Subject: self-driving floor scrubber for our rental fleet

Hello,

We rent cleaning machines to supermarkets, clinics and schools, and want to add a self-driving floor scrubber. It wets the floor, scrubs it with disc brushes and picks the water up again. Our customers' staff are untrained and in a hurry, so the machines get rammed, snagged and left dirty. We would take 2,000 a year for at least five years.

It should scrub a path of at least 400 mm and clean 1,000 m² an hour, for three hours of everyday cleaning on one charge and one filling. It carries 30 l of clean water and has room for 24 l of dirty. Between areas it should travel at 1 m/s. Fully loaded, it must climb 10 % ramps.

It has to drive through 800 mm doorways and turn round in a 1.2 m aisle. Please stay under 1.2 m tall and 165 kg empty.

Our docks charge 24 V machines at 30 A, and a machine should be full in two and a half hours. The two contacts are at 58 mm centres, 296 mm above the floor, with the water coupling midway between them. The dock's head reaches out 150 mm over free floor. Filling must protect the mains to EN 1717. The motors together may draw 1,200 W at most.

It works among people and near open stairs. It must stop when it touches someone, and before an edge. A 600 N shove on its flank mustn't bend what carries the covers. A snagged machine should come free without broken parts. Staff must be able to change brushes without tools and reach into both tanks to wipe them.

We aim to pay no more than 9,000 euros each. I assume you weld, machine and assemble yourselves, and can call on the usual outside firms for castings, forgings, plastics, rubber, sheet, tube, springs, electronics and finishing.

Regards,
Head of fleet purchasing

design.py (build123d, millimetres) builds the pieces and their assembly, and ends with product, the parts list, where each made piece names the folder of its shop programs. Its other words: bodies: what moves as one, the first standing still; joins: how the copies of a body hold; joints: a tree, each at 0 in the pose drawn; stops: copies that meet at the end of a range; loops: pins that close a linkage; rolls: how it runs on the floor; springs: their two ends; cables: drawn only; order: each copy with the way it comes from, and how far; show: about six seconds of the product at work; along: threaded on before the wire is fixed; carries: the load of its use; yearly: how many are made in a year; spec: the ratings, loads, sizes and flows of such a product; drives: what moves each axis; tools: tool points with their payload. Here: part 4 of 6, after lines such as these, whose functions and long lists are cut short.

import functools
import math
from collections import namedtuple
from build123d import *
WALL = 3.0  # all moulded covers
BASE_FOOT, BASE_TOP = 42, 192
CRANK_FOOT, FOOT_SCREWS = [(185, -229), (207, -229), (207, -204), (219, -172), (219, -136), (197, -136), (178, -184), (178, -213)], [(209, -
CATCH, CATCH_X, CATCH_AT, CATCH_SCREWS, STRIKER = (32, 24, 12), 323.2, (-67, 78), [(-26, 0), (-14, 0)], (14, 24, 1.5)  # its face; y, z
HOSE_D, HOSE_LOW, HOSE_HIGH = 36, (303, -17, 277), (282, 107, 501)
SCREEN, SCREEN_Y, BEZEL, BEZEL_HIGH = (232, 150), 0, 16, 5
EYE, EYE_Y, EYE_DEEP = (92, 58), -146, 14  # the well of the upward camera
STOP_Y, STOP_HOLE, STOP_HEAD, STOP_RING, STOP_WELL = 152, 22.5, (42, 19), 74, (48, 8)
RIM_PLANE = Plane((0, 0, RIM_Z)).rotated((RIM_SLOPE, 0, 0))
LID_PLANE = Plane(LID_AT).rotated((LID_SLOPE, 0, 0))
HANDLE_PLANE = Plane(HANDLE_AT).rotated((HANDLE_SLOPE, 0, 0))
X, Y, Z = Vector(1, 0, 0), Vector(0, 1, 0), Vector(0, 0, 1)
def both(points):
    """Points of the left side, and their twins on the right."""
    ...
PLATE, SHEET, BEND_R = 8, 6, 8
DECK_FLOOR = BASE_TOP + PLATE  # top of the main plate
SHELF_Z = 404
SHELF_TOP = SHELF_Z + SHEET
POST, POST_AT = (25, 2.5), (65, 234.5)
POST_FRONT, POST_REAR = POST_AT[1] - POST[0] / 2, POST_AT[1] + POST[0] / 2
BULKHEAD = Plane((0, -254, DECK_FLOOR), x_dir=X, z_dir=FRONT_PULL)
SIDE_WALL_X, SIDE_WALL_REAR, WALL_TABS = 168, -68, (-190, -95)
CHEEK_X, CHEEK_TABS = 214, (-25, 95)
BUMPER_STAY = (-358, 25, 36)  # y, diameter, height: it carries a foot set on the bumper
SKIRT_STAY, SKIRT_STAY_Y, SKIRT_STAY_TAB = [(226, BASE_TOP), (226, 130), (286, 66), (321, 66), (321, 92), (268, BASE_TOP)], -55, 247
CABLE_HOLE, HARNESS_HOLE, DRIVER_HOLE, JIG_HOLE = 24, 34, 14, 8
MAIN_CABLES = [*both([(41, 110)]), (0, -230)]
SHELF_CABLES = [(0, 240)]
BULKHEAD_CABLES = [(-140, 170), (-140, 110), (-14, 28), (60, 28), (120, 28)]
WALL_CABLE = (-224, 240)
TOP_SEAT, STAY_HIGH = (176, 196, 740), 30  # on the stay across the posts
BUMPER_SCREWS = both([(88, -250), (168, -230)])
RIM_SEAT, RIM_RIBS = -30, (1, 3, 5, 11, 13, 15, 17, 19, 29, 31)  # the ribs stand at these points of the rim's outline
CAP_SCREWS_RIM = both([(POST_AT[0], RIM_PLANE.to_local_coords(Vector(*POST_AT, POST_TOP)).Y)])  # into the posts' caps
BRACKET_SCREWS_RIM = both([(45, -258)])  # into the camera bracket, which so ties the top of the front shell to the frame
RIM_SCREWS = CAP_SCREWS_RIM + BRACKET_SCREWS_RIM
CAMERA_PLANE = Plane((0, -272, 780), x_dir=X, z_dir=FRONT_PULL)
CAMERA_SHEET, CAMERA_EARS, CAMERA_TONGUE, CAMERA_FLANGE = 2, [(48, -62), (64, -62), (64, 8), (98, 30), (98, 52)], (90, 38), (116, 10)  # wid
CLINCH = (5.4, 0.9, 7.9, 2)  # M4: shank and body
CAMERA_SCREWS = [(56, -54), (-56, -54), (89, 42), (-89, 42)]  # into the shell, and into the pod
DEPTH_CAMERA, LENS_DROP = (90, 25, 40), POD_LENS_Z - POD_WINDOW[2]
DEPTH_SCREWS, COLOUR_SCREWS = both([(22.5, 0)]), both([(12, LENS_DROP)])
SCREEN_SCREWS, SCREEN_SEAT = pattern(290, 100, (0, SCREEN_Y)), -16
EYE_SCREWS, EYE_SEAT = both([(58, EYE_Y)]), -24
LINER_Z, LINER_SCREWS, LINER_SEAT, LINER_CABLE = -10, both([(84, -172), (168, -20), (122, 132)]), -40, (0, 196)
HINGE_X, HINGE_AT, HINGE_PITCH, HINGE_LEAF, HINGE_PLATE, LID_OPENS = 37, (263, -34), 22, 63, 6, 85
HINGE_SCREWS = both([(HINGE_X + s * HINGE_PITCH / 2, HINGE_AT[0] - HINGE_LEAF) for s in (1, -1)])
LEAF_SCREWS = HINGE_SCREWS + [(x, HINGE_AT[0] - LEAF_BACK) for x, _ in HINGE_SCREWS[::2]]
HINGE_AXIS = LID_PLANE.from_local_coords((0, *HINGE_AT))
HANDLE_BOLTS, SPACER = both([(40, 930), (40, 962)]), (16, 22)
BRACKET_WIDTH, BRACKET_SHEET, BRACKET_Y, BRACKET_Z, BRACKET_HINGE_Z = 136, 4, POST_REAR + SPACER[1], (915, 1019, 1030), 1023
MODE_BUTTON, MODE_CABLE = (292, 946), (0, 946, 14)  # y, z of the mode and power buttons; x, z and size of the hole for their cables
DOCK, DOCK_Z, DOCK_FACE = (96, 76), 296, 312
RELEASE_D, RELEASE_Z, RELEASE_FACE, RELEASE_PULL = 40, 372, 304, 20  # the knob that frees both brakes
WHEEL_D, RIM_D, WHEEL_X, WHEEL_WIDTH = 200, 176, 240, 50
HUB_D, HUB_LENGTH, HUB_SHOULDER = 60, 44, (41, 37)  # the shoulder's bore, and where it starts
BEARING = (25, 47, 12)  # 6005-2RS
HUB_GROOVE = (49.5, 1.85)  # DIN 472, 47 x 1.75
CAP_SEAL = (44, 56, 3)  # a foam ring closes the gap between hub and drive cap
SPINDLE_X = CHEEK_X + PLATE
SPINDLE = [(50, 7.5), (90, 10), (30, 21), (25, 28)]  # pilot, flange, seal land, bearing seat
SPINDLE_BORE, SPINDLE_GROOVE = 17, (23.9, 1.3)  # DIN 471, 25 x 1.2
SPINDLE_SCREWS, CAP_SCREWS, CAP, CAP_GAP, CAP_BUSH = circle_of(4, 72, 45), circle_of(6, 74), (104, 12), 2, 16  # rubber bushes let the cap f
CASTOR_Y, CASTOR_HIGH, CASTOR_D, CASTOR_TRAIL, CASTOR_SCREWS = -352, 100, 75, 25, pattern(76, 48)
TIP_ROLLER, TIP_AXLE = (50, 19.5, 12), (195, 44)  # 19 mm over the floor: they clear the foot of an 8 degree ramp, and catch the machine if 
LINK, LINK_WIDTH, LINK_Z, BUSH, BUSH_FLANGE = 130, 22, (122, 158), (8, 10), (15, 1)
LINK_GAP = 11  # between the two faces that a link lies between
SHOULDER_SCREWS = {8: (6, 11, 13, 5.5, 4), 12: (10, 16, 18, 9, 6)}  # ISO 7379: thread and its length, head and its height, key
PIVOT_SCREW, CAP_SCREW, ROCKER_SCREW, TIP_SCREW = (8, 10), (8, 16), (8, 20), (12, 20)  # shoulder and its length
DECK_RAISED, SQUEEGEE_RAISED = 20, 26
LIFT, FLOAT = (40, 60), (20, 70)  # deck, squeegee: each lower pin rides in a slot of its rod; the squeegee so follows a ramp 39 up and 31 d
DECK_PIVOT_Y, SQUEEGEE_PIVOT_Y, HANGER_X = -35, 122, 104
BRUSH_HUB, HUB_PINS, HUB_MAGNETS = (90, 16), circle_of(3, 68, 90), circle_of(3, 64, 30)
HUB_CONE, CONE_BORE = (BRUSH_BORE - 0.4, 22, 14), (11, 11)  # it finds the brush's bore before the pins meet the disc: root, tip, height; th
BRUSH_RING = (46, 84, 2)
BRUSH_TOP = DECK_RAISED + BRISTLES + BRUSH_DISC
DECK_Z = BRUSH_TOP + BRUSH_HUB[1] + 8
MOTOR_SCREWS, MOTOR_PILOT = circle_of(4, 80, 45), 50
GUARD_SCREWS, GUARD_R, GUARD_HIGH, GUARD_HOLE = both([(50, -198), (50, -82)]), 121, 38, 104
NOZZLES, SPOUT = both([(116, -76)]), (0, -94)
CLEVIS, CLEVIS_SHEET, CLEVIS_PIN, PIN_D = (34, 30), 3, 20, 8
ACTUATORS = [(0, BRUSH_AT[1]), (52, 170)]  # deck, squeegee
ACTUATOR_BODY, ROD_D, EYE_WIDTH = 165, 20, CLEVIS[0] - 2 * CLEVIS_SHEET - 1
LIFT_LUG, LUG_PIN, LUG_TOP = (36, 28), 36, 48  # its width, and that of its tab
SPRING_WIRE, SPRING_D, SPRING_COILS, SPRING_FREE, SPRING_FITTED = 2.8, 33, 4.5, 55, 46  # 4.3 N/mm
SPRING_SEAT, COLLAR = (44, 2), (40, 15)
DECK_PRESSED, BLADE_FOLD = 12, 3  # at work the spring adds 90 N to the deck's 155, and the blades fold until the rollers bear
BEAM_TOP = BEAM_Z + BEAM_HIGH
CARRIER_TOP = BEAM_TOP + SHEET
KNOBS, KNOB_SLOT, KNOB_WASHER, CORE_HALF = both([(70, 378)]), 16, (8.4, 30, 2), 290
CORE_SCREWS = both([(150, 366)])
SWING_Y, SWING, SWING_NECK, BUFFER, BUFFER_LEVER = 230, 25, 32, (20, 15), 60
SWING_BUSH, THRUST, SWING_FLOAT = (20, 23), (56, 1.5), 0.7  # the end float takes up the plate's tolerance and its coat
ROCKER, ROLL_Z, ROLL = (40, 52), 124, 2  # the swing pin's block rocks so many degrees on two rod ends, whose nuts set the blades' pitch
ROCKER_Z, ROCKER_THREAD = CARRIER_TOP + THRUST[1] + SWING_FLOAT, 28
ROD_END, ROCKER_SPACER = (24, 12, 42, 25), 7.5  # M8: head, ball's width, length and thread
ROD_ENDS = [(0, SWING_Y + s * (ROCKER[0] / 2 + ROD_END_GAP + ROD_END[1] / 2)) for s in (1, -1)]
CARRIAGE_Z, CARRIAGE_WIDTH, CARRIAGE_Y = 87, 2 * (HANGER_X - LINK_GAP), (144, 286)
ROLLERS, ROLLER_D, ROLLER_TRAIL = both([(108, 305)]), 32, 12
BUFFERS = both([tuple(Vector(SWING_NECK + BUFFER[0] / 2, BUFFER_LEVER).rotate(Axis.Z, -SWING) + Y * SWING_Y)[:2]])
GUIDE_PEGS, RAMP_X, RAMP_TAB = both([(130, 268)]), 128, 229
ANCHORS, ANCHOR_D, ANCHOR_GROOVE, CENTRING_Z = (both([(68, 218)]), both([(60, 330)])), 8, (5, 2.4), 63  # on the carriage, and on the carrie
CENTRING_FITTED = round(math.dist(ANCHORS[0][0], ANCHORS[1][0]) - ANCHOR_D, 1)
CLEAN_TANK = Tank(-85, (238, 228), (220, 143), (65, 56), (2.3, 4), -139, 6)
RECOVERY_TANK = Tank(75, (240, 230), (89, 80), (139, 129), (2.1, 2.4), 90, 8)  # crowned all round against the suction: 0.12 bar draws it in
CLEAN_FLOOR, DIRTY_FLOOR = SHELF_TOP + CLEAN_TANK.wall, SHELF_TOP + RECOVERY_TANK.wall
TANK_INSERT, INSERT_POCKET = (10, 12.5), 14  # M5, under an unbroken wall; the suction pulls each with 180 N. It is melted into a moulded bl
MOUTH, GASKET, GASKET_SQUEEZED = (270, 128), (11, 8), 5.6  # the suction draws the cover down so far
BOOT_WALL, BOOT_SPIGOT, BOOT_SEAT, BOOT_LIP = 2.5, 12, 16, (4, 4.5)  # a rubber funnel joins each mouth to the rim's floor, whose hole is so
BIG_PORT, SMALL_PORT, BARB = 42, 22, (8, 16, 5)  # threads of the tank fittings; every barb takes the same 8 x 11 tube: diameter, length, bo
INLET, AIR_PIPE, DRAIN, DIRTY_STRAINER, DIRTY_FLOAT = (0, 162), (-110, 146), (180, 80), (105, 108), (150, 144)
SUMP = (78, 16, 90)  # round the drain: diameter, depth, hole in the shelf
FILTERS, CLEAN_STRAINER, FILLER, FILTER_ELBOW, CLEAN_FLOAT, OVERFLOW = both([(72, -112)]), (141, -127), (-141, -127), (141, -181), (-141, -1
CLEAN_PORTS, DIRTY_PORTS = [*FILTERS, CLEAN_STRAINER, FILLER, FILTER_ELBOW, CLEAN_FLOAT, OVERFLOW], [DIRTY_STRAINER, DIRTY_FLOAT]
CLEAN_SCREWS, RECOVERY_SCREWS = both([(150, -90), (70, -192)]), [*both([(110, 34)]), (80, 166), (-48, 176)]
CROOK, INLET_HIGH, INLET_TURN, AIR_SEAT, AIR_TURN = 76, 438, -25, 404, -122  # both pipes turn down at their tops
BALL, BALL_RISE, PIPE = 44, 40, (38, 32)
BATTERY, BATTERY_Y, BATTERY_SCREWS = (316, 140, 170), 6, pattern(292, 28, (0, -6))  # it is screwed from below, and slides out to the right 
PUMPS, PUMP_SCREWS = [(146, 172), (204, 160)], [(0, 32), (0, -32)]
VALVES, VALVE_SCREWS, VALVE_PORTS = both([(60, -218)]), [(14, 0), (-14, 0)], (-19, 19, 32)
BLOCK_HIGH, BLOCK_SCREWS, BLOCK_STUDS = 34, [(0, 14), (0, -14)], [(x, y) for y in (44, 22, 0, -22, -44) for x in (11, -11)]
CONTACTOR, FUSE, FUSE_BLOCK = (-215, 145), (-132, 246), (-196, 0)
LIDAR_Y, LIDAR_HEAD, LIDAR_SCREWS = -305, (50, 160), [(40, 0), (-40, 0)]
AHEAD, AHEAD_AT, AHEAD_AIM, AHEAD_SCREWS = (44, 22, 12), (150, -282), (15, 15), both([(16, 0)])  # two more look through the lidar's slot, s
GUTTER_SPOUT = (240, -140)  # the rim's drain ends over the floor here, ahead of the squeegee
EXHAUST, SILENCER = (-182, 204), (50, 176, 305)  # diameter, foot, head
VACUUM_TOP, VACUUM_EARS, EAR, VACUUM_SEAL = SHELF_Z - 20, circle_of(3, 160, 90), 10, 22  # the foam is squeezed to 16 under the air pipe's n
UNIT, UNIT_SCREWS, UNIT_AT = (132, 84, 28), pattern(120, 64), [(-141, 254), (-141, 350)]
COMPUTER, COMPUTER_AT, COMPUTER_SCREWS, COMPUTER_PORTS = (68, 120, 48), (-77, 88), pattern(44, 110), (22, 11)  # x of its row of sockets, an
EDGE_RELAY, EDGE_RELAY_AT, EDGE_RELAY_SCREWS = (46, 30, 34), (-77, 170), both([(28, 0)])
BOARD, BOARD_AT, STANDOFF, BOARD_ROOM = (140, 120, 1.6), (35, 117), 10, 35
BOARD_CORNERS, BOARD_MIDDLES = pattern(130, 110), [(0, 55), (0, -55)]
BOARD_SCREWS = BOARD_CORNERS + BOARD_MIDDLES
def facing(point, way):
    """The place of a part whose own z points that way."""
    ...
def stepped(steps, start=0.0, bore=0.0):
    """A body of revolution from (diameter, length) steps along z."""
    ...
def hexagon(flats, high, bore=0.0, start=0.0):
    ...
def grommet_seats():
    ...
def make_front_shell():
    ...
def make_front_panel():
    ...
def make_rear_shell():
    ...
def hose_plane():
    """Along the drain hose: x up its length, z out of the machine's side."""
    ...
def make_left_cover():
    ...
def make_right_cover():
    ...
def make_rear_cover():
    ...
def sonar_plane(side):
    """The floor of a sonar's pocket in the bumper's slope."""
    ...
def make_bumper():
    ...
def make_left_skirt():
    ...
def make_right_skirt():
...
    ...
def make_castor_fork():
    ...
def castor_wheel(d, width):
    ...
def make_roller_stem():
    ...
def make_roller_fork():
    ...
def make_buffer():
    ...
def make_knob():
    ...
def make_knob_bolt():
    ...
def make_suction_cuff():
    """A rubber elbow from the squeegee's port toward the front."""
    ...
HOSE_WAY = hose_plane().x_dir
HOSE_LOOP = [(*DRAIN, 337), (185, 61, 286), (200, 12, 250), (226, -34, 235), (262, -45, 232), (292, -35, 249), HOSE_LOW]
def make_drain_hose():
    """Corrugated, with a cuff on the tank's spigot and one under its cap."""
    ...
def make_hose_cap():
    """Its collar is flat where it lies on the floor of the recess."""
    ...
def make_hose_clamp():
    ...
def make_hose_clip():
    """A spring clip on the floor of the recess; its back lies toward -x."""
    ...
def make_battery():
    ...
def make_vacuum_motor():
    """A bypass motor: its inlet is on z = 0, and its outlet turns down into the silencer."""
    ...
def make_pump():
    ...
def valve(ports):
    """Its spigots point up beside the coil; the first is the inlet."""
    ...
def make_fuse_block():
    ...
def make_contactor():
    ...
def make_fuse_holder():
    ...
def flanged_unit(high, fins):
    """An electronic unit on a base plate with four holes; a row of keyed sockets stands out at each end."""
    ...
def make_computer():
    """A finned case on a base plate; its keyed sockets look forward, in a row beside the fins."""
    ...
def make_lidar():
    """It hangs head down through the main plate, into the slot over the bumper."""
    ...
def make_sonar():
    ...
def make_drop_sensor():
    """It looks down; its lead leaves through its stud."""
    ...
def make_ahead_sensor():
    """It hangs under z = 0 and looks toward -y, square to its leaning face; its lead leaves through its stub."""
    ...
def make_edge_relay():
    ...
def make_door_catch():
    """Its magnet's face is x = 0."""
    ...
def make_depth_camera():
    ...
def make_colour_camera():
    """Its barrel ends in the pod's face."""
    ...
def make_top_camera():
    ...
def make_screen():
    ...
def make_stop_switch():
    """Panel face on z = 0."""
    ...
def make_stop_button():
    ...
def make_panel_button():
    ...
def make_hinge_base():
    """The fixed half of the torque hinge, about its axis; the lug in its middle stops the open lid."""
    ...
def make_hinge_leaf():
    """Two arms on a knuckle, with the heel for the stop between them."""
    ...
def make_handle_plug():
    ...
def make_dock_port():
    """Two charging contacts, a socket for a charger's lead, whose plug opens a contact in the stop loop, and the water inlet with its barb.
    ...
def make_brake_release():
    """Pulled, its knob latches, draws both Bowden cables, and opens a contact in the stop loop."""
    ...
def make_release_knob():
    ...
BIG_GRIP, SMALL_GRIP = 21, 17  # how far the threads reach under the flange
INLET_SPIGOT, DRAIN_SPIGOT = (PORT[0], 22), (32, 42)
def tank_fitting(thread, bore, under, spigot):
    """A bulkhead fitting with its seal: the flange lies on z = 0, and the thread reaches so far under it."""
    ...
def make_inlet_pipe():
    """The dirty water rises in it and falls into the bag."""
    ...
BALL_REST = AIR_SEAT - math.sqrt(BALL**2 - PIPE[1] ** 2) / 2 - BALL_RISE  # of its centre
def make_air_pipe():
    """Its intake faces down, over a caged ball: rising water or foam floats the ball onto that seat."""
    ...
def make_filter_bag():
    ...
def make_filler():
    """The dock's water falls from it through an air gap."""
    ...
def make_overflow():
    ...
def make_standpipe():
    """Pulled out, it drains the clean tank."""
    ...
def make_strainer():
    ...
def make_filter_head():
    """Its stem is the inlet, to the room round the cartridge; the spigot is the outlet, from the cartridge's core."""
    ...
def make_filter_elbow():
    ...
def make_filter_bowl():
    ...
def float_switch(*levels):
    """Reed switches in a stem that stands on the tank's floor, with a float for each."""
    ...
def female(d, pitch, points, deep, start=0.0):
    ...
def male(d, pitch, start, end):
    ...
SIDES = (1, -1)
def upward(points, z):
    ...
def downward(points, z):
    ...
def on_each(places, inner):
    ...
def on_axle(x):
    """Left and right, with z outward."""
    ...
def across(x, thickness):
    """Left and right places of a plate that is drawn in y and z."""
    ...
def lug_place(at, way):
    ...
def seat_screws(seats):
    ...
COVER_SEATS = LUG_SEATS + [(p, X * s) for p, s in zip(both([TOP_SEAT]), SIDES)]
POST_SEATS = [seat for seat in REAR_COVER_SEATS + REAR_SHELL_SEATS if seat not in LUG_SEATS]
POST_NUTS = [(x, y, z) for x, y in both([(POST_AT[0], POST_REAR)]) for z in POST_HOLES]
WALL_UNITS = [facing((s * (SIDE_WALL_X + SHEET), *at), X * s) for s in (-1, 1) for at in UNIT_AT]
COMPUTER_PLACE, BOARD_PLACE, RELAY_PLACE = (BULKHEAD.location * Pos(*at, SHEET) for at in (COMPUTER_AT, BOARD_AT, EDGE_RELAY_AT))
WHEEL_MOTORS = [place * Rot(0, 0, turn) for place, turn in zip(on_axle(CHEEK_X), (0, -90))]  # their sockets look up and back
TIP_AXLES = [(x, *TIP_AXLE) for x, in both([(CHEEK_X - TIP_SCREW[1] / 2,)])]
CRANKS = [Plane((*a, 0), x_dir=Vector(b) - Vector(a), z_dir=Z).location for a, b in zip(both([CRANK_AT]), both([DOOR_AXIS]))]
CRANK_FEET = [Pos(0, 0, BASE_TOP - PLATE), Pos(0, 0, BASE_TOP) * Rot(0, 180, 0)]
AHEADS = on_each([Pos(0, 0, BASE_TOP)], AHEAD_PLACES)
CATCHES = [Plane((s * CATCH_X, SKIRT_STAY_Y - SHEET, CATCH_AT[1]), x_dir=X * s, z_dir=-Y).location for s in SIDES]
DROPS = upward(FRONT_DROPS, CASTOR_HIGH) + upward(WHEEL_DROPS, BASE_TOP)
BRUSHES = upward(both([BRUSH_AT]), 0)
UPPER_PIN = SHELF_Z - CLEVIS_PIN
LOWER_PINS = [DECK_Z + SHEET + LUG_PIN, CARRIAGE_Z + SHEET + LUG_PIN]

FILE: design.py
SPRING_FOOT = Vector(*ACTUATORS[0], DECK_Z + SHEET + LUG_TOP + SPRING_SEAT[1])
UPPER_EYES, LOWER_EYES = [(*p, UPPER_PIN) for p in ACTUATORS], [(*p, z) for p, z in zip(ACTUATORS, LOWER_PINS)]
CLEVIS_PINS = [facing(Vector(p) + way * CLEVIS[0] / 2, way) for eyes, way in ((UPPER_EYES, X), (LOWER_EYES, -X)) for p in eyes]

# Each link: its side, the x of the frame's face beside it, the y of its fixed and of its moving pivot, and its z.
LINKS = [(s, x, y, y + way * LINK, z) for x, y, way in ((CHEEK_X, DECK_PIVOT_Y, -1), (HANGER_X, SQUEEGEE_PIVOT_Y, 1)) for s in SIDES for z in LINK_Z]
LINK_MIDDLES = [Vector(s * (x - LINK_GAP / 2), 0, z) for s, x, _, _, z in LINKS]
FIXED_PIVOTS = [m + Y * link[2] for m, link in zip(LINK_MIDDLES, LINKS)]
MOVING_PIVOTS = [m + Y * link[3] for m, link in zip(LINK_MIDDLES, LINKS)]
PIVOTS = [facing(p, X * way * link[0]) for pivots, way in ((FIXED_PIVOTS, -1), (MOVING_PIVOTS, 1)) for p, link in zip(pivots, LINKS)]  # z points to the screw's head

CASTOR_AXLE = (0, CASTOR_Y + CASTOR_TRAIL, CASTOR_D / 2)
ROLLER_AXLES = [(x, y + ROLLER_TRAIL, SQUEEGEE_RAISED + BLADE_FOLD + ROLLER_D / 2) for x, y in ROLLERS]
SWING_AT = (0, SWING_Y, BEAM_TOP)
ROLL_SCREWS = [facing((0, SWING_Y + s * ROCKER[0] / 2, ROLL_Z), Y * s) for s in SIDES]  # on the rocker's faces
CENTRING_ENDS = [[Vector(*a, CENTRING_Z) + (Vector(b) - Vector(a)).normalized() * along for along in (ANCHOR_D / 2, ANCHOR_D / 2 + CENTRING_FITTED)] for a, b in zip(*ANCHORS)]
FILTER_HEADS = [place * Rot(0, 0, turn) for place, turn in zip(upward(FILTERS, CLEAN_FLOOR), (-45, -90))]
ELBOW_PLACE, INLET_PLACE, AIR_PLACE = (Pos(*at, z) * Rot(0, 0, turn) for at, z, turn in ((FILTER_ELBOW, CLEAN_FLOOR, 135), (INLET, DIRTY_FLOOR, INLET_TURN), (AIR_PIPE, DIRTY_FLOOR, AIR_TURN)))
BAG_PLACE, BALL_PLACE = INLET_PLACE * Pos(CROOK, 0, INLET_HIGH - 24), AIR_PLACE * Pos(CROOK, 0, BALL_REST)
SPOUT_PLACE = downward([SPOUT], DECK_Z)[0]
MOUTHS = [mouth_plane(tank).location for tank in (CLEAN_TANK, RECOVERY_TANK)]
BIG_NUT, SMALL_NUT = (55, 10, BIG_PORT), (30, 8, SMALL_PORT)  # across flats, height, thread
LID_PLACE = LID_PLANE.location
STOP_PLACE = LID_PLACE * Pos(0, STOP_Y, -STOP_WELL[1])
POWER_PLACE, MODE_PLACE = (facing((s * BRACKET_WIDTH / 2, *MODE_BUTTON), X * s) for s in SIDES)
HANDLE_END = handle_path()[-1]
HANDLE_ENDS = [HANDLE_PLANE.location * facing(p, way) for p, way in zip(both([tuple(HANDLE_END.position_at(1))]), both([tuple(HANDLE_END.tangent_at(1))]))]
CLIP_PLACE = Plane(Vector(HOSE_HIGH) - HOSE_WAY * 14, x_dir=hose_plane().z_dir, z_dir=HOSE_WAY).location
DOCK_PLACE, RELEASE_PLACE = (facing((0, POST_REAR, z), Y) for z in (DOCK_Z, RELEASE_Z))

if __name__ == "__main__":
    m5x10, m4x8, tapping = screw("ISO7380", 5, 10), screw("ISO7380", 4, 8), screw("TAPPING", 4.2, 13)
    m6x16, inner_ring, outer_ring = screw("ISO4762", 6, 16), sleeve(BEARING[0], 32, BEARING[2]), sleeve(32.4, BEARING[1], BEARING[2])
    side_wall, cheek, hanger, post, lug, clevis, link = make_side_wall(), make_cheek(), make_hanger(), make_post(), make_cover_lug(), make_clevis(), make_link()
    spindle, wheel, tyre, cap, hub, gasket = make_spindle(), make_wheel(), make_tyre(), make_drive_cap(), make_brush_hub(), make_tank_gasket()
    case, thin_nut = make_actuator_case(), hexagon(13, 4, 8)
    bearing_places = on_each(on_axle(SPINDLE_X + SPINDLE_SEAT), [Pos(), Pos(0, 0, BEARING[2])])

    def at_each(places, piece):
        return [place * piece for place in places]

    assembly = Compound(children=[
        Pos(0, 0, BASE_TOP) * make_main_plate(),  # Main plate-1
        Pos(0, 0, SHELF_Z) * make_shelf(),  # Shelf-1
        BULKHEAD.location * make_bulkhead(),  # Bulkhead-1
        *[p * side_wall for p in across(SIDE_WALL_X, SHEET)],  # Side wall
        *[p * cheek for p in across(CHEEK_X, PLATE)],  # Cheek
        *[p * hanger for p in across(HANGER_X, PLATE)],  # Hanger
        *at_each(across(RAMP_X, SHEET), make_centring_ramp()),  # Centring ramp
        Pos() * make_castor_nose(),  # Castor nose-1
        *[p * post for p in upward(both([POST_AT]), BASE_TOP)],  # Post
        *at_each(on_each([RIM_PLANE.location], upward(CAP_SCREWS_RIM, RIM_SEAT - SHEET)), make_post_cap()),  # Post cap
        facing((0, POST_FRONT, TOP_SEAT[2]), -Y) * make_cover_stay(),  # Cover stay-1
        Plane.XZ.offset(-POST_REAR).location * make_handle_plate(),  # Handle plate-1
        *[lug_place(*seat) * lug for seat in LUG_SEATS],  # Cover lug
        *at_each(downward(ACTUATORS, SHELF_Z), clevis),  # Clevis
        *at_each([facing(Vector(p) + X * x, X) for p in LOWER_EYES for x in (CLEVIS[0] / 2 - CLEVIS_SHEET, -CLEVIS[0] / 2)], make_lift_lug()),  # Lift lug
        *at_each([Pos(0, SKIRT_STAY_Y) * Rot(0, 0, turn) * Plane.XZ.offset(offset).location for turn, offset in ((0, 0), (180, -SHEET))], make_skirt_stay()),  # Skirt stay
        Pos(0, BUMPER_STAY[0], CASTOR_HIGH + PLATE) * stepped([(8, PLATE - 1), BUMPER_STAY[1:]], 1 - PLATE),  # Bumper stay-1
        *at_each([facing(at, Y) for at in POST_NUTS], rivet_nut(5, POST[1])),  # Post nut
        *at_each([*upward(MAIN_CABLES, DECK_FLOOR), facing((MODE_CABLE[0], POST_REAR - PLATE, MODE_CABLE[1]), -Y)], snap_bush(CABLE_HOLE, PLATE)),  # Plate bush
        *at_each([facing((s * SIDE_WALL_X, *WALL_CABLE), -X * s) for s in SIDES], snap_bush(CABLE_HOLE, SHEET)),  # Wall bush
        *at_each(upward(SHELF_CABLES, SHELF_TOP) + on_each([BULKHEAD.location], upward(BULKHEAD_CABLES, SHEET)), snap_bush(HARNESS_HOLE, SHEET)),  # Harness bush
        facing((MODE_CABLE[0], BRACKET_Y + BRACKET_SHEET, MODE_CABLE[1]), Y) * snap_bush(MODE_CABLE[2], BRACKET_SHEET),  # Bracket bush-1

        *at_each(WHEEL_MOTORS, make_wheel_gearmotor()),  # Wheel gearmotor
        *at_each(on_axle(CHEEK_X), make_wheel_shaft()),  # Wheel shaft
        *at_each(on_each(on_axle(CHEEK_X + CAP_AT), [Pos(5, 0, 0)]), make_wheel_key()),  # Wheel key
        *at_each(on_axle(SPINDLE_X), spindle),  # Spindle
        *at_each(on_each(on_axle(SPINDLE_X), upward(SPINDLE_SCREWS, SPINDLE[1][1])), screw("ISO4762", 6, 30)),  # Spindle screw with thread lock
        *at_each(on_axle(WHEEL_X), wheel),  # Wheel
        *at_each(on_axle(WHEEL_X), tyre),  # Tyre
        *at_each(bearing_places, inner_ring),  # Bearing inner ring
        *at_each(bearing_places, outer_ring),  # Bearing outer ring
        *at_each(on_axle(WHEEL_X + HUB_SEAT - 1.75), circlip(42, HUB_GROOVE[0], 1.75)),  # Hub circlip

        *at_each(on_axle(WHEEL_X + HUB_SHOULDER[1]), circlip(SPINDLE_GROOVE[0], 30, 1.2)),  # Spindle circlip
        *at_each(on_axle(WHEEL_X + 1), sleeve(SPINDLE[2][0], BEARING[1], 7)),  # Hub seal
        *at_each(on_axle(WHEEL_X + HUB_LENGTH), sleeve(*CAP_SEAL)),  # Cap seal
        *at_each(on_axle(CHEEK_X + CAP_AT), cap),  # Drive cap
        *at_each(on_each(on_axle(CHEEK_X + CAP_AT), upward(CAP_SCREWS, 0)), sleeve(CAP_SCREW[0] - 0.2, CAP_BUSH + 0.3, CAP[1])),  # Cap bush
        *at_each(on_each(on_axle(CHEEK_X + CAP_AT), [facing((0, SET_SCREW_SEAT - 0.015, SET_SCREW_Z), Y)]), make_set_screw()),  # Set screw with thread lock
        *at_each(on_each(on_axle(WHEEL_X + HUB_LENGTH), upward(CAP_SCREWS, CAP_SCREW[1])), shoulder_screw(*CAP_SCREW)),  # Cap screw with thread lock
        *at_each([facing(p, X) for p in TIP_AXLES], make_tip_roller()),  # Tip roller
        *at_each([facing((s * (CHEEK_X - TIP_SCREW[1]), *TIP_AXLE), -X * s) for s in SIDES], shoulder_screw(*TIP_SCREW)),  # Tip screw with thread lock
        Pos(0, CASTOR_Y, CASTOR_HIGH) * make_castor_plate(),  # Castor plate-1
        Pos(0, CASTOR_Y, CASTOR_HIGH) * make_castor_fork(),  # Castor fork-1
        facing(CASTOR_AXLE, X) * castor_wheel(CASTOR_D, 32),  # Castor wheel-1
        *at_each(on_each([Pos(0, CASTOR_Y)], downward(CASTOR_SCREWS, CASTOR_HIGH - 4)), screw("ISO4762", 6, 12)),  # Castor screw with thread lock

        *[facing((a + b) / 2 - X * PLATE / 2, X) * link for a, b in zip(FIXED_PIVOTS, MOVING_PIVOTS)],  # Link
        *at_each(PIVOTS, stepped([BUSH_FLANGE, (BUSH[1] + 0.05, PLATE)], -PLATE / 2 - BUSH_FLANGE[1], BUSH[0] + 0.04)),  # Link bush
        *at_each(on_each(PIVOTS, [Pos(0, 0, PIVOT_SCREW[1] - LINK_GAP / 2)]), shoulder_screw(*PIVOT_SCREW)),  # Pivot screw with thread lock
        Pos(UPPER_EYES[0]) * case,  # Deck actuator-1
        Pos(UPPER_EYES[1]) * case,  # Squeegee actuator-1
        Pos(LOWER_EYES[0]) * actuator_rod(FLOAT[0]),  # Deck rod-1
        Pos(LOWER_EYES[1]) * actuator_rod(FLOAT[1]),  # Squeegee rod-1
        *at_each(CLEVIS_PINS, make_clevis_pin()),  # Clevis pin
        *at_each(on_each(CLEVIS_PINS, [Pos(0, 0, -CLEVIS[0] - 1.02)]), make_pin_clip()),  # Pin clip
        Pos(SPRING_FOOT - Z * SPRING_SEAT[1]) * sleeve(ROD_D + 1, *SPRING_SEAT),  # Spring seat-1
        Pos(SPRING_FOOT) * make_brush_spring(),  # Brush spring-1
        Pos(SPRING_FOOT + Z * SPRING_FITTED) * make_collar(),  # Collar-1
        Pos() * make_deck(),  # Deck-1
        Pos() * make_splash_guard(),  # Splash guard-1
        *at_each(downward(GUARD_SCREWS, DECK_Z - WALL), m5x10),  # Guard screw
        *at_each(upward(NOZZLES, DECK_Z + SHEET), make_nozzle()),  # Nozzle
        *at_each(on_each(BRUSHES, [Pos(0, 0, DECK_Z + SHEET)]), make_brush_gearmotor()),  # Brush gearmotor
        *at_each(on_each(BRUSHES, [Pos(0, 0, DECK_Z + SHEET)]), make_brush_shaft()),  # Brush shaft
        *at_each(on_each(BRUSHES, downward(MOTOR_SCREWS, DECK_Z)), m6x16),  # Motor screw with thread lock
        *at_each(on_each(BRUSHES, [Pos(0, 0, BRUSH_TOP)]), hub),  # Brush hub
        *at_each(on_each(BRUSHES, [Pos(0, 0, BRUSH_TOP)]), make_hub_cone()),  # Hub cone
        *at_each(on_each(BRUSHES, downward([(0, 0)], BRUSH_TOP - HUB_CONE[2] + CONE_BORE[1])), m6x16),  # Hub screw with thread lock
        *at_each(on_each(BRUSHES, upward(HUB_PINS, BRUSH_TOP + PIN_SEAT - DRIVE_PIN[1])), make_spring_pin()),  # Drive pin
        *at_each(on_each(BRUSHES, upward(HUB_MAGNETS, BRUSH_TOP)), stepped([MAGNET])),  # Magnet
        *at_each(on_each(BRUSHES, [Pos(0, 0, DECK_RAISED)]), make_brush()),  # Brush
        *at_each(on_each(BRUSHES, [Pos(0, 0, BRUSH_TOP - BRUSH_RING[2])]), make_brush_ring()),  # Brush ring

        Pos() * make_carriage(),  # Carriage-1
        *at_each(upward(ROD_ENDS, ROLL_Z), make_rod_end()),  # Rod end
        *at_each(upward(ROD_ENDS, CARRIAGE_Z + SHEET) + downward(ROD_ENDS, CARRIAGE_Z), thin_nut),  # Pitch nut
        Pos(0, SWING_Y, ROCKER_Z) * make_rocker(),  # Rocker-1
        *at_each(ROLL_SCREWS, sleeve(ROCKER_SCREW[0] + 0.2, 11, ROCKER_SPACER)),  # Rocker spacer
        *at_each(on_each(ROLL_SCREWS, [Pos(0, 0, ROCKER_SCREW[1])]), shoulder_screw(*ROCKER_SCREW)),  # Rocker screw with thread lock
        Pos(0, 0, BEAM_TOP) * make_carrier(),  # Carrier-1
        Pos(0, SWING_Y, BEAM_TOP - THRUST[1]) * make_swing_pin(),  # Swing pin-1
        Pos(SWING_AT) * sleeve(SWING_BUSH[0], SWING_BUSH[1] + 0.07, SHEET),  # Swing bush-1
        *at_each([Pos(0, SWING_Y, z) for z in (BEAM_TOP - THRUST[1], ROCKER_Z - THRUST[1])], sleeve(SWING_BUSH[0] + 0.3, *THRUST)),  # Thrust washer
        *at_each(upward(ANCHORS[0], CARRIAGE_Z), anchor(CARRIAGE_Z)),  # Long anchor
        *at_each(upward(ANCHORS[1], BEAM_TOP), anchor(BEAM_TOP)),  # Short anchor
        *at_each([facing(a, (b - a).normalized()) for a, b in CENTRING_ENDS], make_centring_spring()),  # Centring spring
        *at_each(upward(BUFFERS, CARRIAGE_Z) + downward(GUIDE_PEGS, CARRIER_TOP), make_buffer()),  # Buffer
        *at_each(upward(ROLLERS, BEAM_TOP), make_roller_stem()),  # Roller stem
        *at_each(upward(ROLLERS, BEAM_TOP), make_roller_fork()),  # Roller fork
        *at_each([facing(p, X) for p in ROLLER_AXLES], castor_wheel(ROLLER_D, 14)),  # Roller
        *at_each(upward(ROLLERS, CARRIER_TOP) + upward(BUFFERS, CARRIAGE_Z + SHEET) + downward(GUIDE_PEGS, BEAM_TOP), hexagon(13, 6.8, 8) + stepped([(12, 2.4)], 6.8, 8)),  # Lock nut
        Pos() * make_squeegee_beam(),  # Squeegee beam-1
        Pos() * make_squeegee_core(),  # Squeegee core-1
        Pos(0, BLADE_Y[True], SQUEEGEE_RAISED) * make_front_blade(),  # Front blade-1
        Pos(0, BLADE_Y[False], SQUEEGEE_RAISED) * make_rear_blade(),  # Rear blade-1
        *at_each(upward(CORE_SCREWS, BEAM_TOP), tapping),  # Core screw
        *at_each(downward(KNOBS, BEAM_TOP - WALL), make_knob_bolt()),  # Knob bolt
        *at_each(upward(KNOBS, BEAM_TOP), thin_nut),  # Knob nut
        *at_each(upward(KNOBS, CARRIER_TOP), sleeve(*KNOB_WASHER)),  # Knob washer
        *at_each(upward(KNOBS, CARRIER_TOP + KNOB_WASHER[2]), make_knob()),  # Knob
        Pos() * make_suction_cuff(),  # Suction cuff-1

        Pos(0, BATTERY_Y, DECK_FLOOR) * make_battery(),  # Battery-1
        *at_each(on_each([Pos(0, BATTERY_Y)], downward(BATTERY_SCREWS, BASE_TOP)), m6x16),  # Battery screw with thread lock
        *at_each(upward(PUMPS, DECK_FLOOR), make_pump()),  # Pump
        Pos(*VALVES[0], DECK_FLOOR) * valve(3),  # Dosing valve-1
        Pos(*VALVES[1], DECK_FLOOR) * valve(2),  # Refill valve-1
        Pos(*FUSE_BLOCK, DECK_FLOOR) * make_fuse_block(),  # Fuse block-1
        Pos(*CONTACTOR, DECK_FLOOR) * make_contactor(),  # Contactor-1
        Pos(*FUSE, DECK_FLOOR) * make_fuse_holder(),  # Main fuse-1
        *at_each(downward(UNDER_SCREWS, BASE_TOP), screw("ISO4762", 5, 16)),  # Under screw
        WALL_UNITS[0] * flanged_unit(UNIT[2], 8),  # Wheel driver-1
        WALL_UNITS[1] * flanged_unit(UNIT[2], 6),  # Brush driver-1
        WALL_UNITS[2] * flanged_unit(UNIT[2] - 4, 6),  # Converter-1
        WALL_UNITS[3] * flanged_unit(UNIT[2] - 6, 0),  # Router-1
        COMPUTER_PLACE * make_computer(),  # Computer-1
        RELAY_PLACE * make_edge_relay(),  # Edge relay-1
        *at_each(on_each(WALL_UNITS, upward(UNIT_SCREWS, 2)) + on_each([COMPUTER_PLACE], upward(COMPUTER_SCREWS, 2)) + on_each([RELAY_PLACE], upward(EDGE_RELAY_SCREWS, 2)), m4x8),  # Unit screw
        *at_each(on_each([BOARD_PLACE], upward(BOARD_SCREWS, 0)), standoff(STANDOFF)),  # Standoff
        BOARD_PLACE * Pos(0, 0, STANDOFF) * make_control_board(),  # Control board-1
        *at_each(on_each([BOARD_PLACE], upward(BOARD_CORNERS, STANDOFF + BOARD[2])), standoff(BOARD_ROOM)),  # Long standoff
        BOARD_PLACE * make_board_cover(),  # Board cover-1
        *at_each(on_each([BOARD_PLACE], upward(BOARD_MIDDLES, STANDOFF + BOARD[2]) + upward(BOARD_CORNERS, BOARD_ROOF + BOARD_WALL)), screw("ISO7380", 3, 6)),  # Board screw
        Pos(0, LIDAR_Y, DECK_FLOOR) * make_lidar(),  # Lidar-1
        *at_each(on_each([Pos(0, LIDAR_Y)], upward(LIDAR_SCREWS, DECK_FLOOR + 2)), m4x8),  # Lidar screw
        *at_each(DROPS, make_drop_sensor()),  # Drop sensor
        *at_each(AHEADS, make_ahead_sensor()),  # Ahead sensor
        *at_each(on_each(AHEADS, upward(AHEAD_SCREWS, PLATE)), screw("ISO7380", 4, 16)),  # Sensor screw
        Pos(*GUTTER_SPOUT, DECK_FLOOR) * make_gutter_spout(),  # Gutter spout-1
        DOCK_PLACE * make_dock_port(),  # Dock port-1
        RELEASE_PLACE * make_brake_release(),  # Brake release-1
        RELEASE_PLACE * make_release_knob(),  # Release knob-1
        *at_each(on_each([DOCK_PLACE, RELEASE_PLACE], upward(both([(POST_AT[0], 0)]), 3)), screw("ISO7380", 5, 12)),  # Dock screw

        Pos() * make_clean_tank(),  # Clean tank-1
        Pos() * make_recovery_tank(),  # Recovery tank-1
        *at_each(upward(CLEAN_SCREWS + RECOVERY_SCREWS, SHELF_TOP), make_tank_insert()),  # Tank insert
        *at_each(downward(CLEAN_SCREWS + RECOVERY_SCREWS, SHELF_Z), screw("ISO4762", 5, 16)),  # Tank screw with thread lock
        *at_each(MOUTHS, make_tank_boot()),  # Tank boot
        *at_each(on_each(MOUTHS, [Pos(0, 0, BOOT_WALL + GASKET_SQUEEZED - GASKET[1])]), gasket),  # Tank gasket
        *at_each(on_each(MOUTHS, [Pos(0, 0, BOOT_WALL + GASKET_SQUEEZED)]), make_tank_cover()),  # Tank cover
        INLET_PLACE * make_inlet_pipe(),  # Inlet pipe-1
        BAG_PLACE * make_filter_bag(),  # Filter bag-1
        AIR_PLACE * make_air_pipe(),  # Air pipe-1
        BALL_PLACE * Solid.make_sphere(BALL / 2),  # Float ball-1
        Pos(*DRAIN, SUMP_FLOOR) * tank_fitting(BIG_PORT, 26, BIG_GRIP, DRAIN_SPIGOT),  # Drain fitting-1
        *at_each(downward([INLET, AIR_PIPE], SHELF_TOP) + downward([DRAIN], SHELF_TOP - SUMP[1]), hexagon(*BIG_NUT)),  # Big nut
        *at_each(FILTER_HEADS, make_filter_head()),  # Filter head
        *at_each(upward(FILTERS, CLEAN_FLOOR + 40), sleeve(28, 64, 240)),  # Cartridge
        *at_each(upward(FILTERS, CLEAN_FLOOR + 26), make_filter_bowl()),  # Filter bowl
        ELBOW_PLACE * make_filter_elbow(),  # Filter elbow-1
        *at_each([Pos(*CLEAN_STRAINER, CLEAN_FLOOR), Pos(*DIRTY_STRAINER, DIRTY_FLOOR)], make_strainer()),  # Strainer
        Pos(*FILLER, CLEAN_FLOOR) * Rot(0, 0, 70) * make_filler(),  # Filler-1
        *at_each([Pos(*OVERFLOW, CLEAN_FLOOR), SPOUT_PLACE], make_overflow()),  # Overflow
        Pos(*OVERFLOW, CLEAN_FLOOR + 5) * make_standpipe(),  # Standpipe-1
        Pos(*CLEAN_FLOAT, CLEAN_FLOOR) * float_switch(10, 310),  # Clean float-1
        Pos(*DIRTY_FLOAT, DIRTY_FLOOR) * float_switch(310),  # Dirty float-1
        *at_each(downward(CLEAN_PORTS + DIRTY_PORTS, SHELF_TOP) + upward([SPOUT], DECK_Z + SHEET), hexagon(*SMALL_NUT)),  # Small nut
        Pos(*AIR_PIPE, VACUUM_TOP) * make_vacuum_motor(),  # Vacuum motor-1
        Pos(*AIR_PIPE, VACUUM_TOP) * sleeve(44, 60, VACUUM_SEAL),  # Vacuum seal-1
        *at_each(on_each([Pos(AIR_PIPE)], upward(VACUUM_EARS, VACUUM_TOP)), sleeve(5.3, 12, SHELF_Z - VACUUM_TOP)),  # Vacuum spacer
        *at_each(on_each([Pos(AIR_PIPE)], downward(VACUUM_EARS, VACUUM_TOP - EAR)), screw("ISO4762", 5, 35)),  # Vacuum screw with thread lock
        Pos(*EXHAUST, SILENCER[1]) * sleeve(39.6, SILENCER[0], SILENCER[2] - SILENCER[1]),  # Silencer-1
        Pos() * make_drain_hose(),  # Drain hose-1
        Pos(HOSE_LOOP[0]) * Pos(0, 0, 16) * Rot(0, 0, -73) * make_hose_clamp(),  # Hose clamp-1
        facing(HOSE_HIGH, HOSE_WAY) * make_hose_cap(),  # Hose cap-1
        CLIP_PLACE * make_hose_clip(),  # Hose clip-1

        Pos() * make_bumper(),  # Bumper-1
        Pos() * make_left_skirt(),  # Left skirt-1
        Pos() * make_right_skirt(),  # Right skirt-1
        Pos() * make_front_edge(),  # Front edge-1
        Pos() * make_left_edge(),  # Left edge-1
        Pos() * make_right_edge(),  # Right edge-1
        *at_each(CRANKS, make_door_crank()),  # Door crank
        *at_each(CRANK_FEET, make_crank_foot()),  # Crank foot
        *at_each(upward(both(FOOT_SCREWS), DECK_FLOOR), screw("ISO4762", 8, 16)),  # Foot screw with thread lock
        *at_each(CATCHES, make_door_catch()),  # Door catch
        *at_each(on_each(CATCHES, upward(CATCH_SCREWS, CATCH[2])), screw("ISO7380", 4, 20)),  # Catch screw
        *at_each([striker_plane(s).location for s in SIDES], cased(STRIKER, 2)),  # Striker
        *at_each([sonar_plane(s).location for s in SIDES], make_sonar()),  # Sonar
        *at_each(downward(BUMPER_SCREWS, BASE_TOP - WALL), m5x10),  # Base screw
        Pos() * make_front_shell(),  # Front shell-1
        *at_each([facing(*seat) for seat in grommet_seats()], make_panel_grommet()),  # Panel grommet
        Pos() * make_front_panel(),  # Front panel-1
        Pos() * make_camera_pod(),  # Camera pod-1
        CAMERA_PLANE.location * make_camera_bracket(),  # Camera bracket-1
        *at_each(on_each([RIM_PLANE.location], downward(BRACKET_SCREWS_RIM, RIM_SEAT - CAMERA_SHEET)), stepped([CLINCH[:2], CLINCH[2:]], -CLINCH[1], 4)),  # Bracket nut
        tongue_plane().location * make_depth_camera(),  # Depth camera-1
        tongue_plane().location * Pos(0, LENS_DROP) * make_colour_camera(),  # Colour camera-1
        *at_each(on_each([tongue_plane().location], downward(DEPTH_SCREWS + COLOUR_SCREWS, -CAMERA_SHEET)), m4x8),  # Camera screw
        *at_each(on_each([CAMERA_PLANE.location], downward(CAMERA_SCREWS, -CAMERA_SHEET)), tapping),  # Bracket screw
        Pos() * make_left_cover(),  # Left cover-1
        Pos() * make_right_cover(),  # Right cover-1
        Pos() * make_rear_cover(),  # Rear cover-1
        Pos() * make_rear_shell(),  # Rear shell-1
        *at_each(seat_screws(COVER_SEATS), m5x10),  # Cover screw
        *at_each(seat_screws(POST_SEATS), screw("ISO7380", 5, 12)),  # Post screw
        RIM_PLANE.location * make_rim(),  # Rim-1
        *at_each(on_each([RIM_PLANE.location], upward(RIM_SCREWS, RIM_SEAT + WALL)), sleeve(4.1, 9, 1)),  # Rim washer
        *at_each(on_each([RIM_PLANE.location], upward(RIM_SCREWS, RIM_SEAT + WALL + 1)), screw("ISO7380", 4, 10)),  # Rim screw

        HANDLE_PLANE.location * make_handle(),  # Handle-1
        Pos() * make_handle_bracket(),  # Handle bracket-1
        *at_each(HANDLE_ENDS, make_handle_plug()),  # Handle plug
        *at_each([facing((x, POST_REAR, z), Y) for x, z in HANDLE_BOLTS], sleeve(8.4, *SPACER)),  # Handle spacer

        *at_each([facing((x, BRACKET_Y + BRACKET_SHEET, z), Y) for x, z in HANDLE_BOLTS], screw("ISO4762", 8, 35)),  # Handle screw
        MODE_PLACE * make_panel_button(),  # Mode button-1
        POWER_PLACE * make_panel_button(),  # Power button-1
        *at_each(on_each([MODE_PLACE, POWER_PLACE], [Pos(0, 0, -BRACKET_SHEET - 3)]), hexagon(15, 3, 12)),  # Button nut
        Pos(HINGE_AXIS) * make_hinge_base(),  # Hinge base-1
        *at_each([facing((x, BRACKET_Y + BRACKET_SHEET, BRACKET_HINGE_Z), Y) for x, _ in HINGE_SCREWS], m5x10),  # Hinge screw
        LID_PLACE * Pos(0, *HINGE_AT) * make_hinge_leaf(),  # Hinge leaf-1
        *at_each(on_each([LID_PLACE], downward(LEAF_SCREWS, HINGE_AT[1] - 4)), tapping),  # Leaf screw
        LID_PLACE * make_lid(),  # Lid-1
        LID_PLACE * make_lid_grip(),  # Lid grip-1
        LID_PLACE * make_lid_liner(),  # Lid liner-1
        *at_each(on_each([LID_PLACE], downward(LINER_SCREWS, LINER_SEAT - WALL)), tapping),  # Liner screw
        LID_PLACE * Pos(0, SCREEN_Y, SCREEN_SEAT) * make_screen(),  # Screen-1
        LID_PLACE * Pos(0, EYE_Y, EYE_SEAT) * make_top_camera(),  # Top camera-1
        *at_each(on_each([LID_PLACE], downward(SCREEN_SCREWS, SCREEN_SEAT - 2) + downward(EYE_SCREWS, EYE_SEAT - 2)), tapping),  # Screen screw
        STOP_PLACE * make_stop_switch(),  # Stop switch-1
        STOP_PLACE * make_stop_button(),  # Stop button-1
        STOP_PLACE * Pos(0, 0, STOP_WELL[1]) * sleeve(STOP_WELL[0] + 2, STOP_RING, 1),  # Stop plate-1
        STOP_PLACE * Pos(0, 0, -WALL - 5) * hexagon(27, 5, 22),  # Stop nut-1
    ])


# ---- The product ----

def copies(name, count, first=1):
    return [f"{name}-{k}" for k in range(first, first + count)]


def made(name, material, finish, **more):
    return {name: {"folder": name.lower().replace(" ", "_"), "material": material, "finish": finish, **more}}


def unit(name, grams, finish, material=None, **more):
    return {"bought": name, "grams": grams, "finish": finish, **({"material": material} if material else {}), **more}


def put(names, way=None, travel=40, **more):
    names = [names] if isinstance(names, str) else names
    return {"put": names, **({"from": list(way), "travel": travel} if way else {}), **more}


def moved(names, *moves):
    """Put in along several straight moves, given from its place outward."""
    return put(names, path=[list(m) for m in moves])


def group(name, steps):
    return {"group": name, "steps": steps}


def hinge(name, on, moves, at, axis, **more):
    return {"name": name, "type": "hinge", "on": on, "moves": moves, "at": list(at), "axis": list(axis), **more}


def slide(name, on, moves, at, axis, travel, **more):
    return hinge(name, on, moves, at, axis) | {"type": "slide", "range": [0, travel], **more}


def stop(joint, at, *between):
    return {"joint": joint, "at": at, "between": list(between)}


def joined(kind, first, seconds):
    return [[first, second, kind] for second in seconds]


def paired(kind, firsts, seconds):
    return [[a, b, kind] for a, b in zip(firsts, seconds)]


SILVER, GREY, DARK, BLACK_STEEL = "#b8b9b4 paint", "#6c6c6c plastic", "#2c2c2c plastic", "black paint"
STEEL, STRONG_STEEL, STAINLESS = "mild steel S235", "structural steel S355", "stainless steel 304"
WHEEL_DRIVE = "brushless gear motor 24 V 200 W, 25:1, with encoder, and spring brake with hand release"
BRUSH_DRIVE = "gear motor 24 V 150 W, 11:1, 270 rpm"
ACTUATOR_NAMES = [f"linear actuator 24 V 40 W, 750 N, stroke {stroke}, self-locking, with a {slot} mm slot in its rod, end switches and potentiometer" for stroke, slot in zip(LIFT, FLOAT)]
CASTOR, ROLLER = "swivel castor 75 x 32, plate fixing, 120 kg", "swivel castor 32 x 14, stem M8"
STOP_SWITCH, TORQUE_HINGE = "emergency stop switch 22 mm, 2 NC, 24 V 3 A, latching", "torque hinge 120 wide, 10 N m, with stop"
DISC_BRUSH, DOOR_CATCH = "disc brush 9 inch, nylon bristles, with steel ring", "magnetic catch 40 N with floating poles and self-adhesive striker"
AIR_FLOAT, BRAKE_RELEASE = "suction pipe 38 mm with ball float shut-off, tank fitting M42 and seal", "latching pull knob for two Bowden cables, with an opening contact 24 V 3 A"
SIDE_NAMES = ("left", "right")
LINK_NAMES = [f"{lift} link {side} {level}" for lift in ("deck", "squeegee") for side in SIDE_NAMES for level in ("lower", "upper")]
CAM_WAY, LID_UP, RIM_UP = CAMERA_PLANE.z_dir, LID_PLANE.z_dir, RIM_PLANE.z_dir


def fitting_thread(d, under):
    return male(d, 1.5, 0, -under)


def shoulder_unit(d, length, grams):
    thread, reach = SHOULDER_SCREWS[d][:2]
    return unit(f"shoulder screw ISO 7379 {d} x {length}, M{thread}", grams, "stainless steel", STAINLESS, threads=male(thread, {6: 1, 10: 1.5}[thread], -length, -length - reach))


def small_fitting(name, grams, finish="grey plastic", material="PP"):
    return unit(f"{name}, with tank fitting M22 and seal", grams, finish, material, threads=fitting_thread(SMALL_PORT, SMALL_GRIP))


def rivet_thread(d, pitch, grip):
    start, end = nut_thread(d, grip)
    return female(d, pitch, [(0, 0)], end - start, start)


pieces = {}
for piece_name in ("Main plate", "Shelf", "Bulkhead", "Side wall", "Cheek", "Hanger", "Centring ramp", "Castor nose", "Post", "Post cap", "Cover stay", "Handle plate", "Cover lug", "Clevis", "Lift lug", "Skirt stay", "Deck", "Carriage", "Carrier", "Link", "Handle", "Handle bracket"):
    pieces |= made(piece_name, STEEL, BLACK_STEEL)
for piece_name in ("Left cover", "Right cover", "Bumper", "Left skirt", "Right skirt", "Lid", "Lid grip", "Lid liner", "Splash guard", "Squeegee core", "Board cover"):
    pieces |= made(piece_name, "ABS", DARK)
pieces |= made("Front shell", "ABS", SILVER) | made("Front panel", "ABS", SILVER) | made("Rear shell", "ABS", SILVER) | made("Rim", "ABS", GREY) | made("Camera pod", "ABS", GREY)
pieces |= made("Rear cover", "PP", DARK) | made("Recovery tank", "HDPE", DARK) | made("Clean tank", "HDPE", DARK) | made("Tank cover", "PC", "clear") | made("Tank gasket", "foam", "black rubber") | made("Tank boot", "rubber EPDM", "black rubber")
pieces |= made("Squeegee beam", "aluminium A380", "#242424 paint") | made("Front blade", "rubber NR", "#b3201e rubber") | made("Rear blade", "rubber NR", "#b3201e rubber")
pieces |= made("Wheel", "aluminium A380", BLACK_STEEL) | made("Tyre", "rubber NR", "#3a3a3a rubber") | made("Spindle", "steel C45", "zinc steel") | made("Drive cap", "steel C45", BLACK_STEEL)
pieces |= made("Brush hub", "aluminium 6061-T6", "aluminium") | made("Hub cone", "aluminium 6061-T6", "aluminium") | made("Door crank", STRONG_STEEL, "zinc steel") | made("Crank foot", STRONG_STEEL, "zinc steel")
pieces |= made("Swing pin", "stainless steel 303", "stainless steel", threads=male(12, 1.75, SWING_PIN_STEP + SWING_RELIEF[1], swing_pin_profile()[-1][1])) | made("Rocker", STEEL, "zinc steel", threads=female(12, 1.75, [(0, 0)], ROCKER_THREAD))
pieces |= made("Brush spring", STAINLESS, "stainless steel") | made("Centring spring", STAINLESS, "stainless steel") | made("Camera bracket", "aluminium 5052-H32", "aluminium") | made("Control board", "FR4", "green plastic")
for standard, names in {
    "ISO7380 M5x10": ("Guard screw", "Base screw", "Cover screw", "Hinge screw"), "ISO7380 M5x12": ("Post screw", "Dock screw"), "ISO7380 M4x8": ("Unit screw", "Lidar screw", "Camera screw"), "ISO7380 M4x10": ("Rim screw",),
    "ISO7380 M3x6": ("Board screw",), "ISO4762 M5x16": ("Under screw", "Tank screw with thread lock"), "ISO4762 M8x16": ("Foot screw with thread lock",), "ISO7380 M4x16": ("Sensor screw",), "ISO4762 M5x35": ("Vacuum screw with thread lock",), "ISO7380 M4x20": ("Catch screw",),
    "ISO4762 M6x12": ("Castor screw with thread lock",),
    "ISO4762 M6x16": ("Motor screw with thread lock", "Hub screw with thread lock", "Battery screw with thread lock"), "ISO4762 M6x30": ("Spindle screw with thread lock",), "ISO4762 M8x35": ("Handle screw",), "ISO4017 M8x30": ("Knob bolt",), "ISO4026 M5x10": ("Set screw with thread lock",),
    "TAPPING 4.2x13": ("Core screw", "Bracket screw", "Leaf screw", "Liner screw", "Screen screw"), "CLINCH M4": ("Bracket nut",),
    "ISO4035 M8": ("Pitch nut", "Knob nut"), "ISO7040 M8": ("Lock nut",),
    "MAGNET 15x5": ("Magnet",), "DIN6799 6": ("Pin clip",),
}.items():
    pieces |= {name: {"bought": standard} for name in names}
for piece_name in ("Rim screw", "Guard screw", "Base screw", "Under screw", "Core screw", "Knob bolt", "Castor screw with thread lock", "Motor screw with thread lock", "Hub screw with thread lock", "Lock nut",
                   "Battery screw with thread lock", "Tank screw with thread lock", "Catch screw", "Foot screw with thread lock", "Sensor screw", "Pitch nut", "Knob nut"):
    pieces[piece_name] |= {"material": STAINLESS, "finish": "stainless steel"}  # A2 where they get wet
pieces |= {
    **{name: unit(f"snap bushing for a {d} mm hole in {grip} mm plate", 2, "black plastic", "PA6") for name, d, grip in (
        ("Plate bush", CABLE_HOLE, PLATE), ("Wall bush", CABLE_HOLE, SHEET), ("Harness bush", HARNESS_HOLE, SHEET), ("Bracket bush", MODE_CABLE[2], BRACKET_SHEET))},
    "Post nut": unit("countersunk rivet nut M5", 2, "zinc steel", "steel", set=True, threads=rivet_thread(5, 0.8, POST[1])),
    "Tank insert": unit("knurled heat-set insert M5 for polyethylene, 12.5 long, for a 10 mm hole", 6, "brass", "brass", threads=female(5, 0.8, [(0, 0)], TANK_INSERT[1])),
    "Rim washer": unit("sealing washer 4 x 9 x 1, stainless with bonded EPDM", 0.3, "stainless steel", STAINLESS),
    "Gutter spout": unit("spout M12 with a barb for 10 mm hose", 4, "grey plastic", "acetal (POM)", threads=male(12, 1.75, 0, -12)),
    "Cap seal": unit("self-adhesive closed-cell foam ring 44 x 56 x 3, EPDM", 0.5, "black rubber", "foam"),
    "Bumper stay": unit("nylon stop 25 x 36 on a steel stud M8", 30, "black plastic", threads=male(8, 1.25, 0, 1 - PLATE)),
    "Spring seat": unit("washer 21 x 44 x 2", 18, "stainless steel", STAINLESS),
    "Collar": unit("slit clamp collar 20 x 40 x 15 with its screw", 100, "stainless steel", STAINLESS),
    "Hose clamp": unit("worm-drive hose clamp 32 to 50", 20, "stainless steel", STAINLESS),
    "Silencer": unit("rubber silencer tube for a 42 mm outlet", 110, "black rubber", "rubber EPDM"),
    "Wheel gearmotor": unit(WHEEL_DRIVE, 6000, "dark grey paint", threads=female(6, 1, SPINDLE_SCREWS, -13.5)),
    "Wheel shaft": unit(WHEEL_DRIVE, 175, "steel", "steel"),
    "Wheel key": unit("parallel key DIN 6885 B 5 x 5 x 12", 2, "steel", "steel"),  # key and shaft end are fitted with sealing compound
    **{f"Bearing {name} ring": unit("ball bearing 6005-2RS, sealed on both sides", grams, "steel", "bearing steel 100Cr6") for name, grams in (("inner", 28), ("outer", 52))},
    "Hub circlip": unit("circlip DIN 472 47 x 1.75", 7, "blackened steel", "spring steel", flexible=True),
    "Spindle circlip": unit("circlip DIN 471 25 x 1.2", 2, "blackened steel", "spring steel", flexible=True),
    "Hub seal": unit("shaft seal 30 x 47 x 7", 14, "black rubber", "rubber NBR"),
    "Castor plate": unit(CASTOR, 260, "zinc steel", "steel"),
    "Castor fork": unit(CASTOR, 330, "zinc steel", "steel"),
    "Castor wheel": unit(CASTOR, 210, "#3a3a3a plastic", "PA6"),
    "Link bush": unit("flanged polymer plain bearing 8 x 10 x 9", 0.5, "beige plastic", "acetal (POM)"),
    "Pivot screw with thread lock": shoulder_unit(*PIVOT_SCREW, 10),
    "Cap screw with thread lock": shoulder_unit(*CAP_SCREW, 13),
    "Rocker screw with thread lock": shoulder_unit(*ROCKER_SCREW, 15),
    "Tip screw with thread lock": shoulder_unit(*TIP_SCREW, 42),
    "Cap bush": unit("rubber coupling bush 8 x 16 x 12, 80 Shore A", 2, "black rubber", "rubber NBR"),
    "Tip roller": unit("plain-bore roller 50 x 20, bore 12, 100 kg", 40, "#3a3a3a plastic", "PA6"),
    "Rod end": unit("rod end ISO 12240-4, M8 male, maintenance-free", 32, "stainless steel", STAINLESS, threads=male(8, 1.25, ROD_END[3] - ROD_END[2], -ROD_END[2])),
    "Rocker spacer": unit("spacer 8.2 x 11 x 7.5", 3, "stainless steel", STAINLESS),
    **{name: unit(f"grooved spring anchor post M6, {size}", grams, "stainless steel", STAINLESS, threads=male(6, 1, 0, SHEET)) for name, size, grams in (("Long anchor", "long", 14), ("Short anchor", "short", 8))},
    "Knob washer": unit("washer 8.4 x 30 x 2", 10, "stainless steel", STAINLESS),
    "Door catch": unit(DOOR_CATCH, 25, "black plastic"),
    "Striker": unit(DOOR_CATCH, 4, "zinc steel", "steel"),
    "Panel grommet": unit("rubber grommet for a 12 mm hole in a 3 mm wall, bore 7.6", 1, "black rubber", "rubber EPDM"),
    **{f"{lift} actuator": unit(name, 950, "aluminium", "aluminium") for lift, name in zip(("Deck", "Squeegee"), ACTUATOR_NAMES)},
    **{f"{lift} rod": unit(name, 200, "stainless steel", STAINLESS) for lift, name in zip(("Deck", "Squeegee"), ACTUATOR_NAMES)},
    "Clevis pin": unit("grooved clevis pin 8 x 38, hardened", 20, "zinc steel", "steel"),
    "Nozzle": unit("water nozzle M10 with a barb for 8 mm tube", 3, "grey plastic", "acetal (POM)", threads=male(10, 1.5, 0, -12)),
    "Brush gearmotor": unit(BRUSH_DRIVE, 4900, "black paint", threads=female(6, 1, MOTOR_SCREWS, 13)),
    "Brush shaft": unit(BRUSH_DRIVE, 90, "steel", "steel", threads=female(6, 1, [(0, 0)], 17.5, 0.5 - BRUSH_SHAFT)),
    "Drive pin": unit("slotted spring pin ISO 8752 8 x 20", 5, "stainless steel", "spring steel"),
    "Brush": unit(DISC_BRUSH, 700, "#2a2a2a plastic", "PP"),
    "Brush ring": unit(DISC_BRUSH, 55, "zinc steel", STEEL),
    "Swing bush": unit("polymer plain bearing 20 x 23 x 6", 1, "beige plastic", "acetal (POM)"),
    "Thrust washer": unit("polymer thrust washer 20 x 56 x 1.5", 4, "beige plastic", "acetal (POM)"),
    "Buffer": unit("polyurethane stop 20 x 15 on a steel core with stud M8", 20, "black plastic", threads=male(8, 1.25, 0, SHEET + 11)),
    "Roller stem": unit(ROLLER, 20, "stainless steel", STAINLESS, threads=male(8, 1.25, 0, 16)),
    "Roller fork": unit(ROLLER, 40, "stainless steel", STAINLESS),
    "Roller": unit(ROLLER, 14, "grey plastic", "PA6"),
    "Knob": unit("star knob DIN 6336 40, M8", 25, "black plastic", "PA6", threads=female(8, 1.25, [(0, 0)], 21)),
    "Suction cuff": unit("elbow cuff for 38 mm suction hose", 60, "black rubber", "rubber EPDM"),
    "Battery": unit("LiFePO4 battery 24 V 60 Ah, 100 A, 150 A for 10 s, with protection board, thermistor and remote switch input", 16000, "dark grey paint", threads=female(6, 1, BATTERY_SCREWS, 12)),
    "Pump": unit("diaphragm water pump 24 V 20 W, 2 l/min, with check valves and 8 mm barbs", 550, "black plastic", threads=female(5, 0.8, PUMP_SCREWS, 10)),
    "Dosing valve": unit("solenoid water valve with twin outlet 24 V 5 W", 140, "black plastic", threads=female(5, 0.8, VALVE_SCREWS, 10)),
    "Refill valve": unit("solenoid water valve 24 V 5 W with a flow limiter of 2.5 l/min", 130, "black plastic", threads=female(5, 0.8, VALVE_SCREWS, 10)),
    "Fuse block": unit("splash-proof distribution block 32 V 150 A with branch fuses, negative bus and booted studs", 260, "black plastic", threads=female(5, 0.8, BLOCK_SCREWS, 10)),
    "Contactor": unit("sealed DC contactor 24 V 150 A, coil 6 W, with booted studs", 330, "black plastic", threads=female(5, 0.8, VALVE_SCREWS, 10)),
    "Main fuse": unit("covered fuse holder with slow fuse 32 V 80 A", 70, "black plastic", threads=female(5, 0.8, VALVE_SCREWS, 10)),
    "Wheel driver": unit("two-channel servo driver 24 V 2 x 25 A with brake outputs and a safe-direction input, CAN", 450, "black paint"),
    "Brush driver": unit("three-channel motor driver 24 V 3 x 20 A with an enable input, CAN", 450, "black paint"),
    "Converter": unit("DC converter 24 V to 12 V 10 A, fused", 380, "aluminium"),
    "Router": unit("4G and Wi-Fi router with Ethernet switch 12 V 6 W", 300, "dark grey paint"),
    "Computer": unit("fanless navigation computer 12 V 35 W", 900, "black paint"),
    **{name: unit(f"hexagon standoff M3 x {high}, male and female", high / 5, "brass", "brass", threads=male(3, 0.5, 0, -6) + female(3, 0.5, [(0, 0)], -7, high)) for name, high in (("Standoff", STANDOFF), ("Long standoff", BOARD_ROOM))},
    "Edge relay": unit("safety relay for three 8k2 edges to ISO 13856-2, 24 V 2 W, contacts 2 A", 120, "#e6d21e plastic"),
    "Drop sensor": unit("infrared drop sensor 24 V 0.5 W, conducts while it sees the floor, with hollow stud M8", 25, "black plastic", threads=male(8, 1.25, 0, PLATE + 2)),
    "Ahead sensor": unit("laser time-of-flight sensor 24 V 1 W, range 2 m, conducts while the floor lies at the distance taught", 20, "black plastic", threads=female(4, 0.7, AHEAD_SCREWS, -10)),
    "Brake release": unit(BRAKE_RELEASE, 260, "black plastic"),
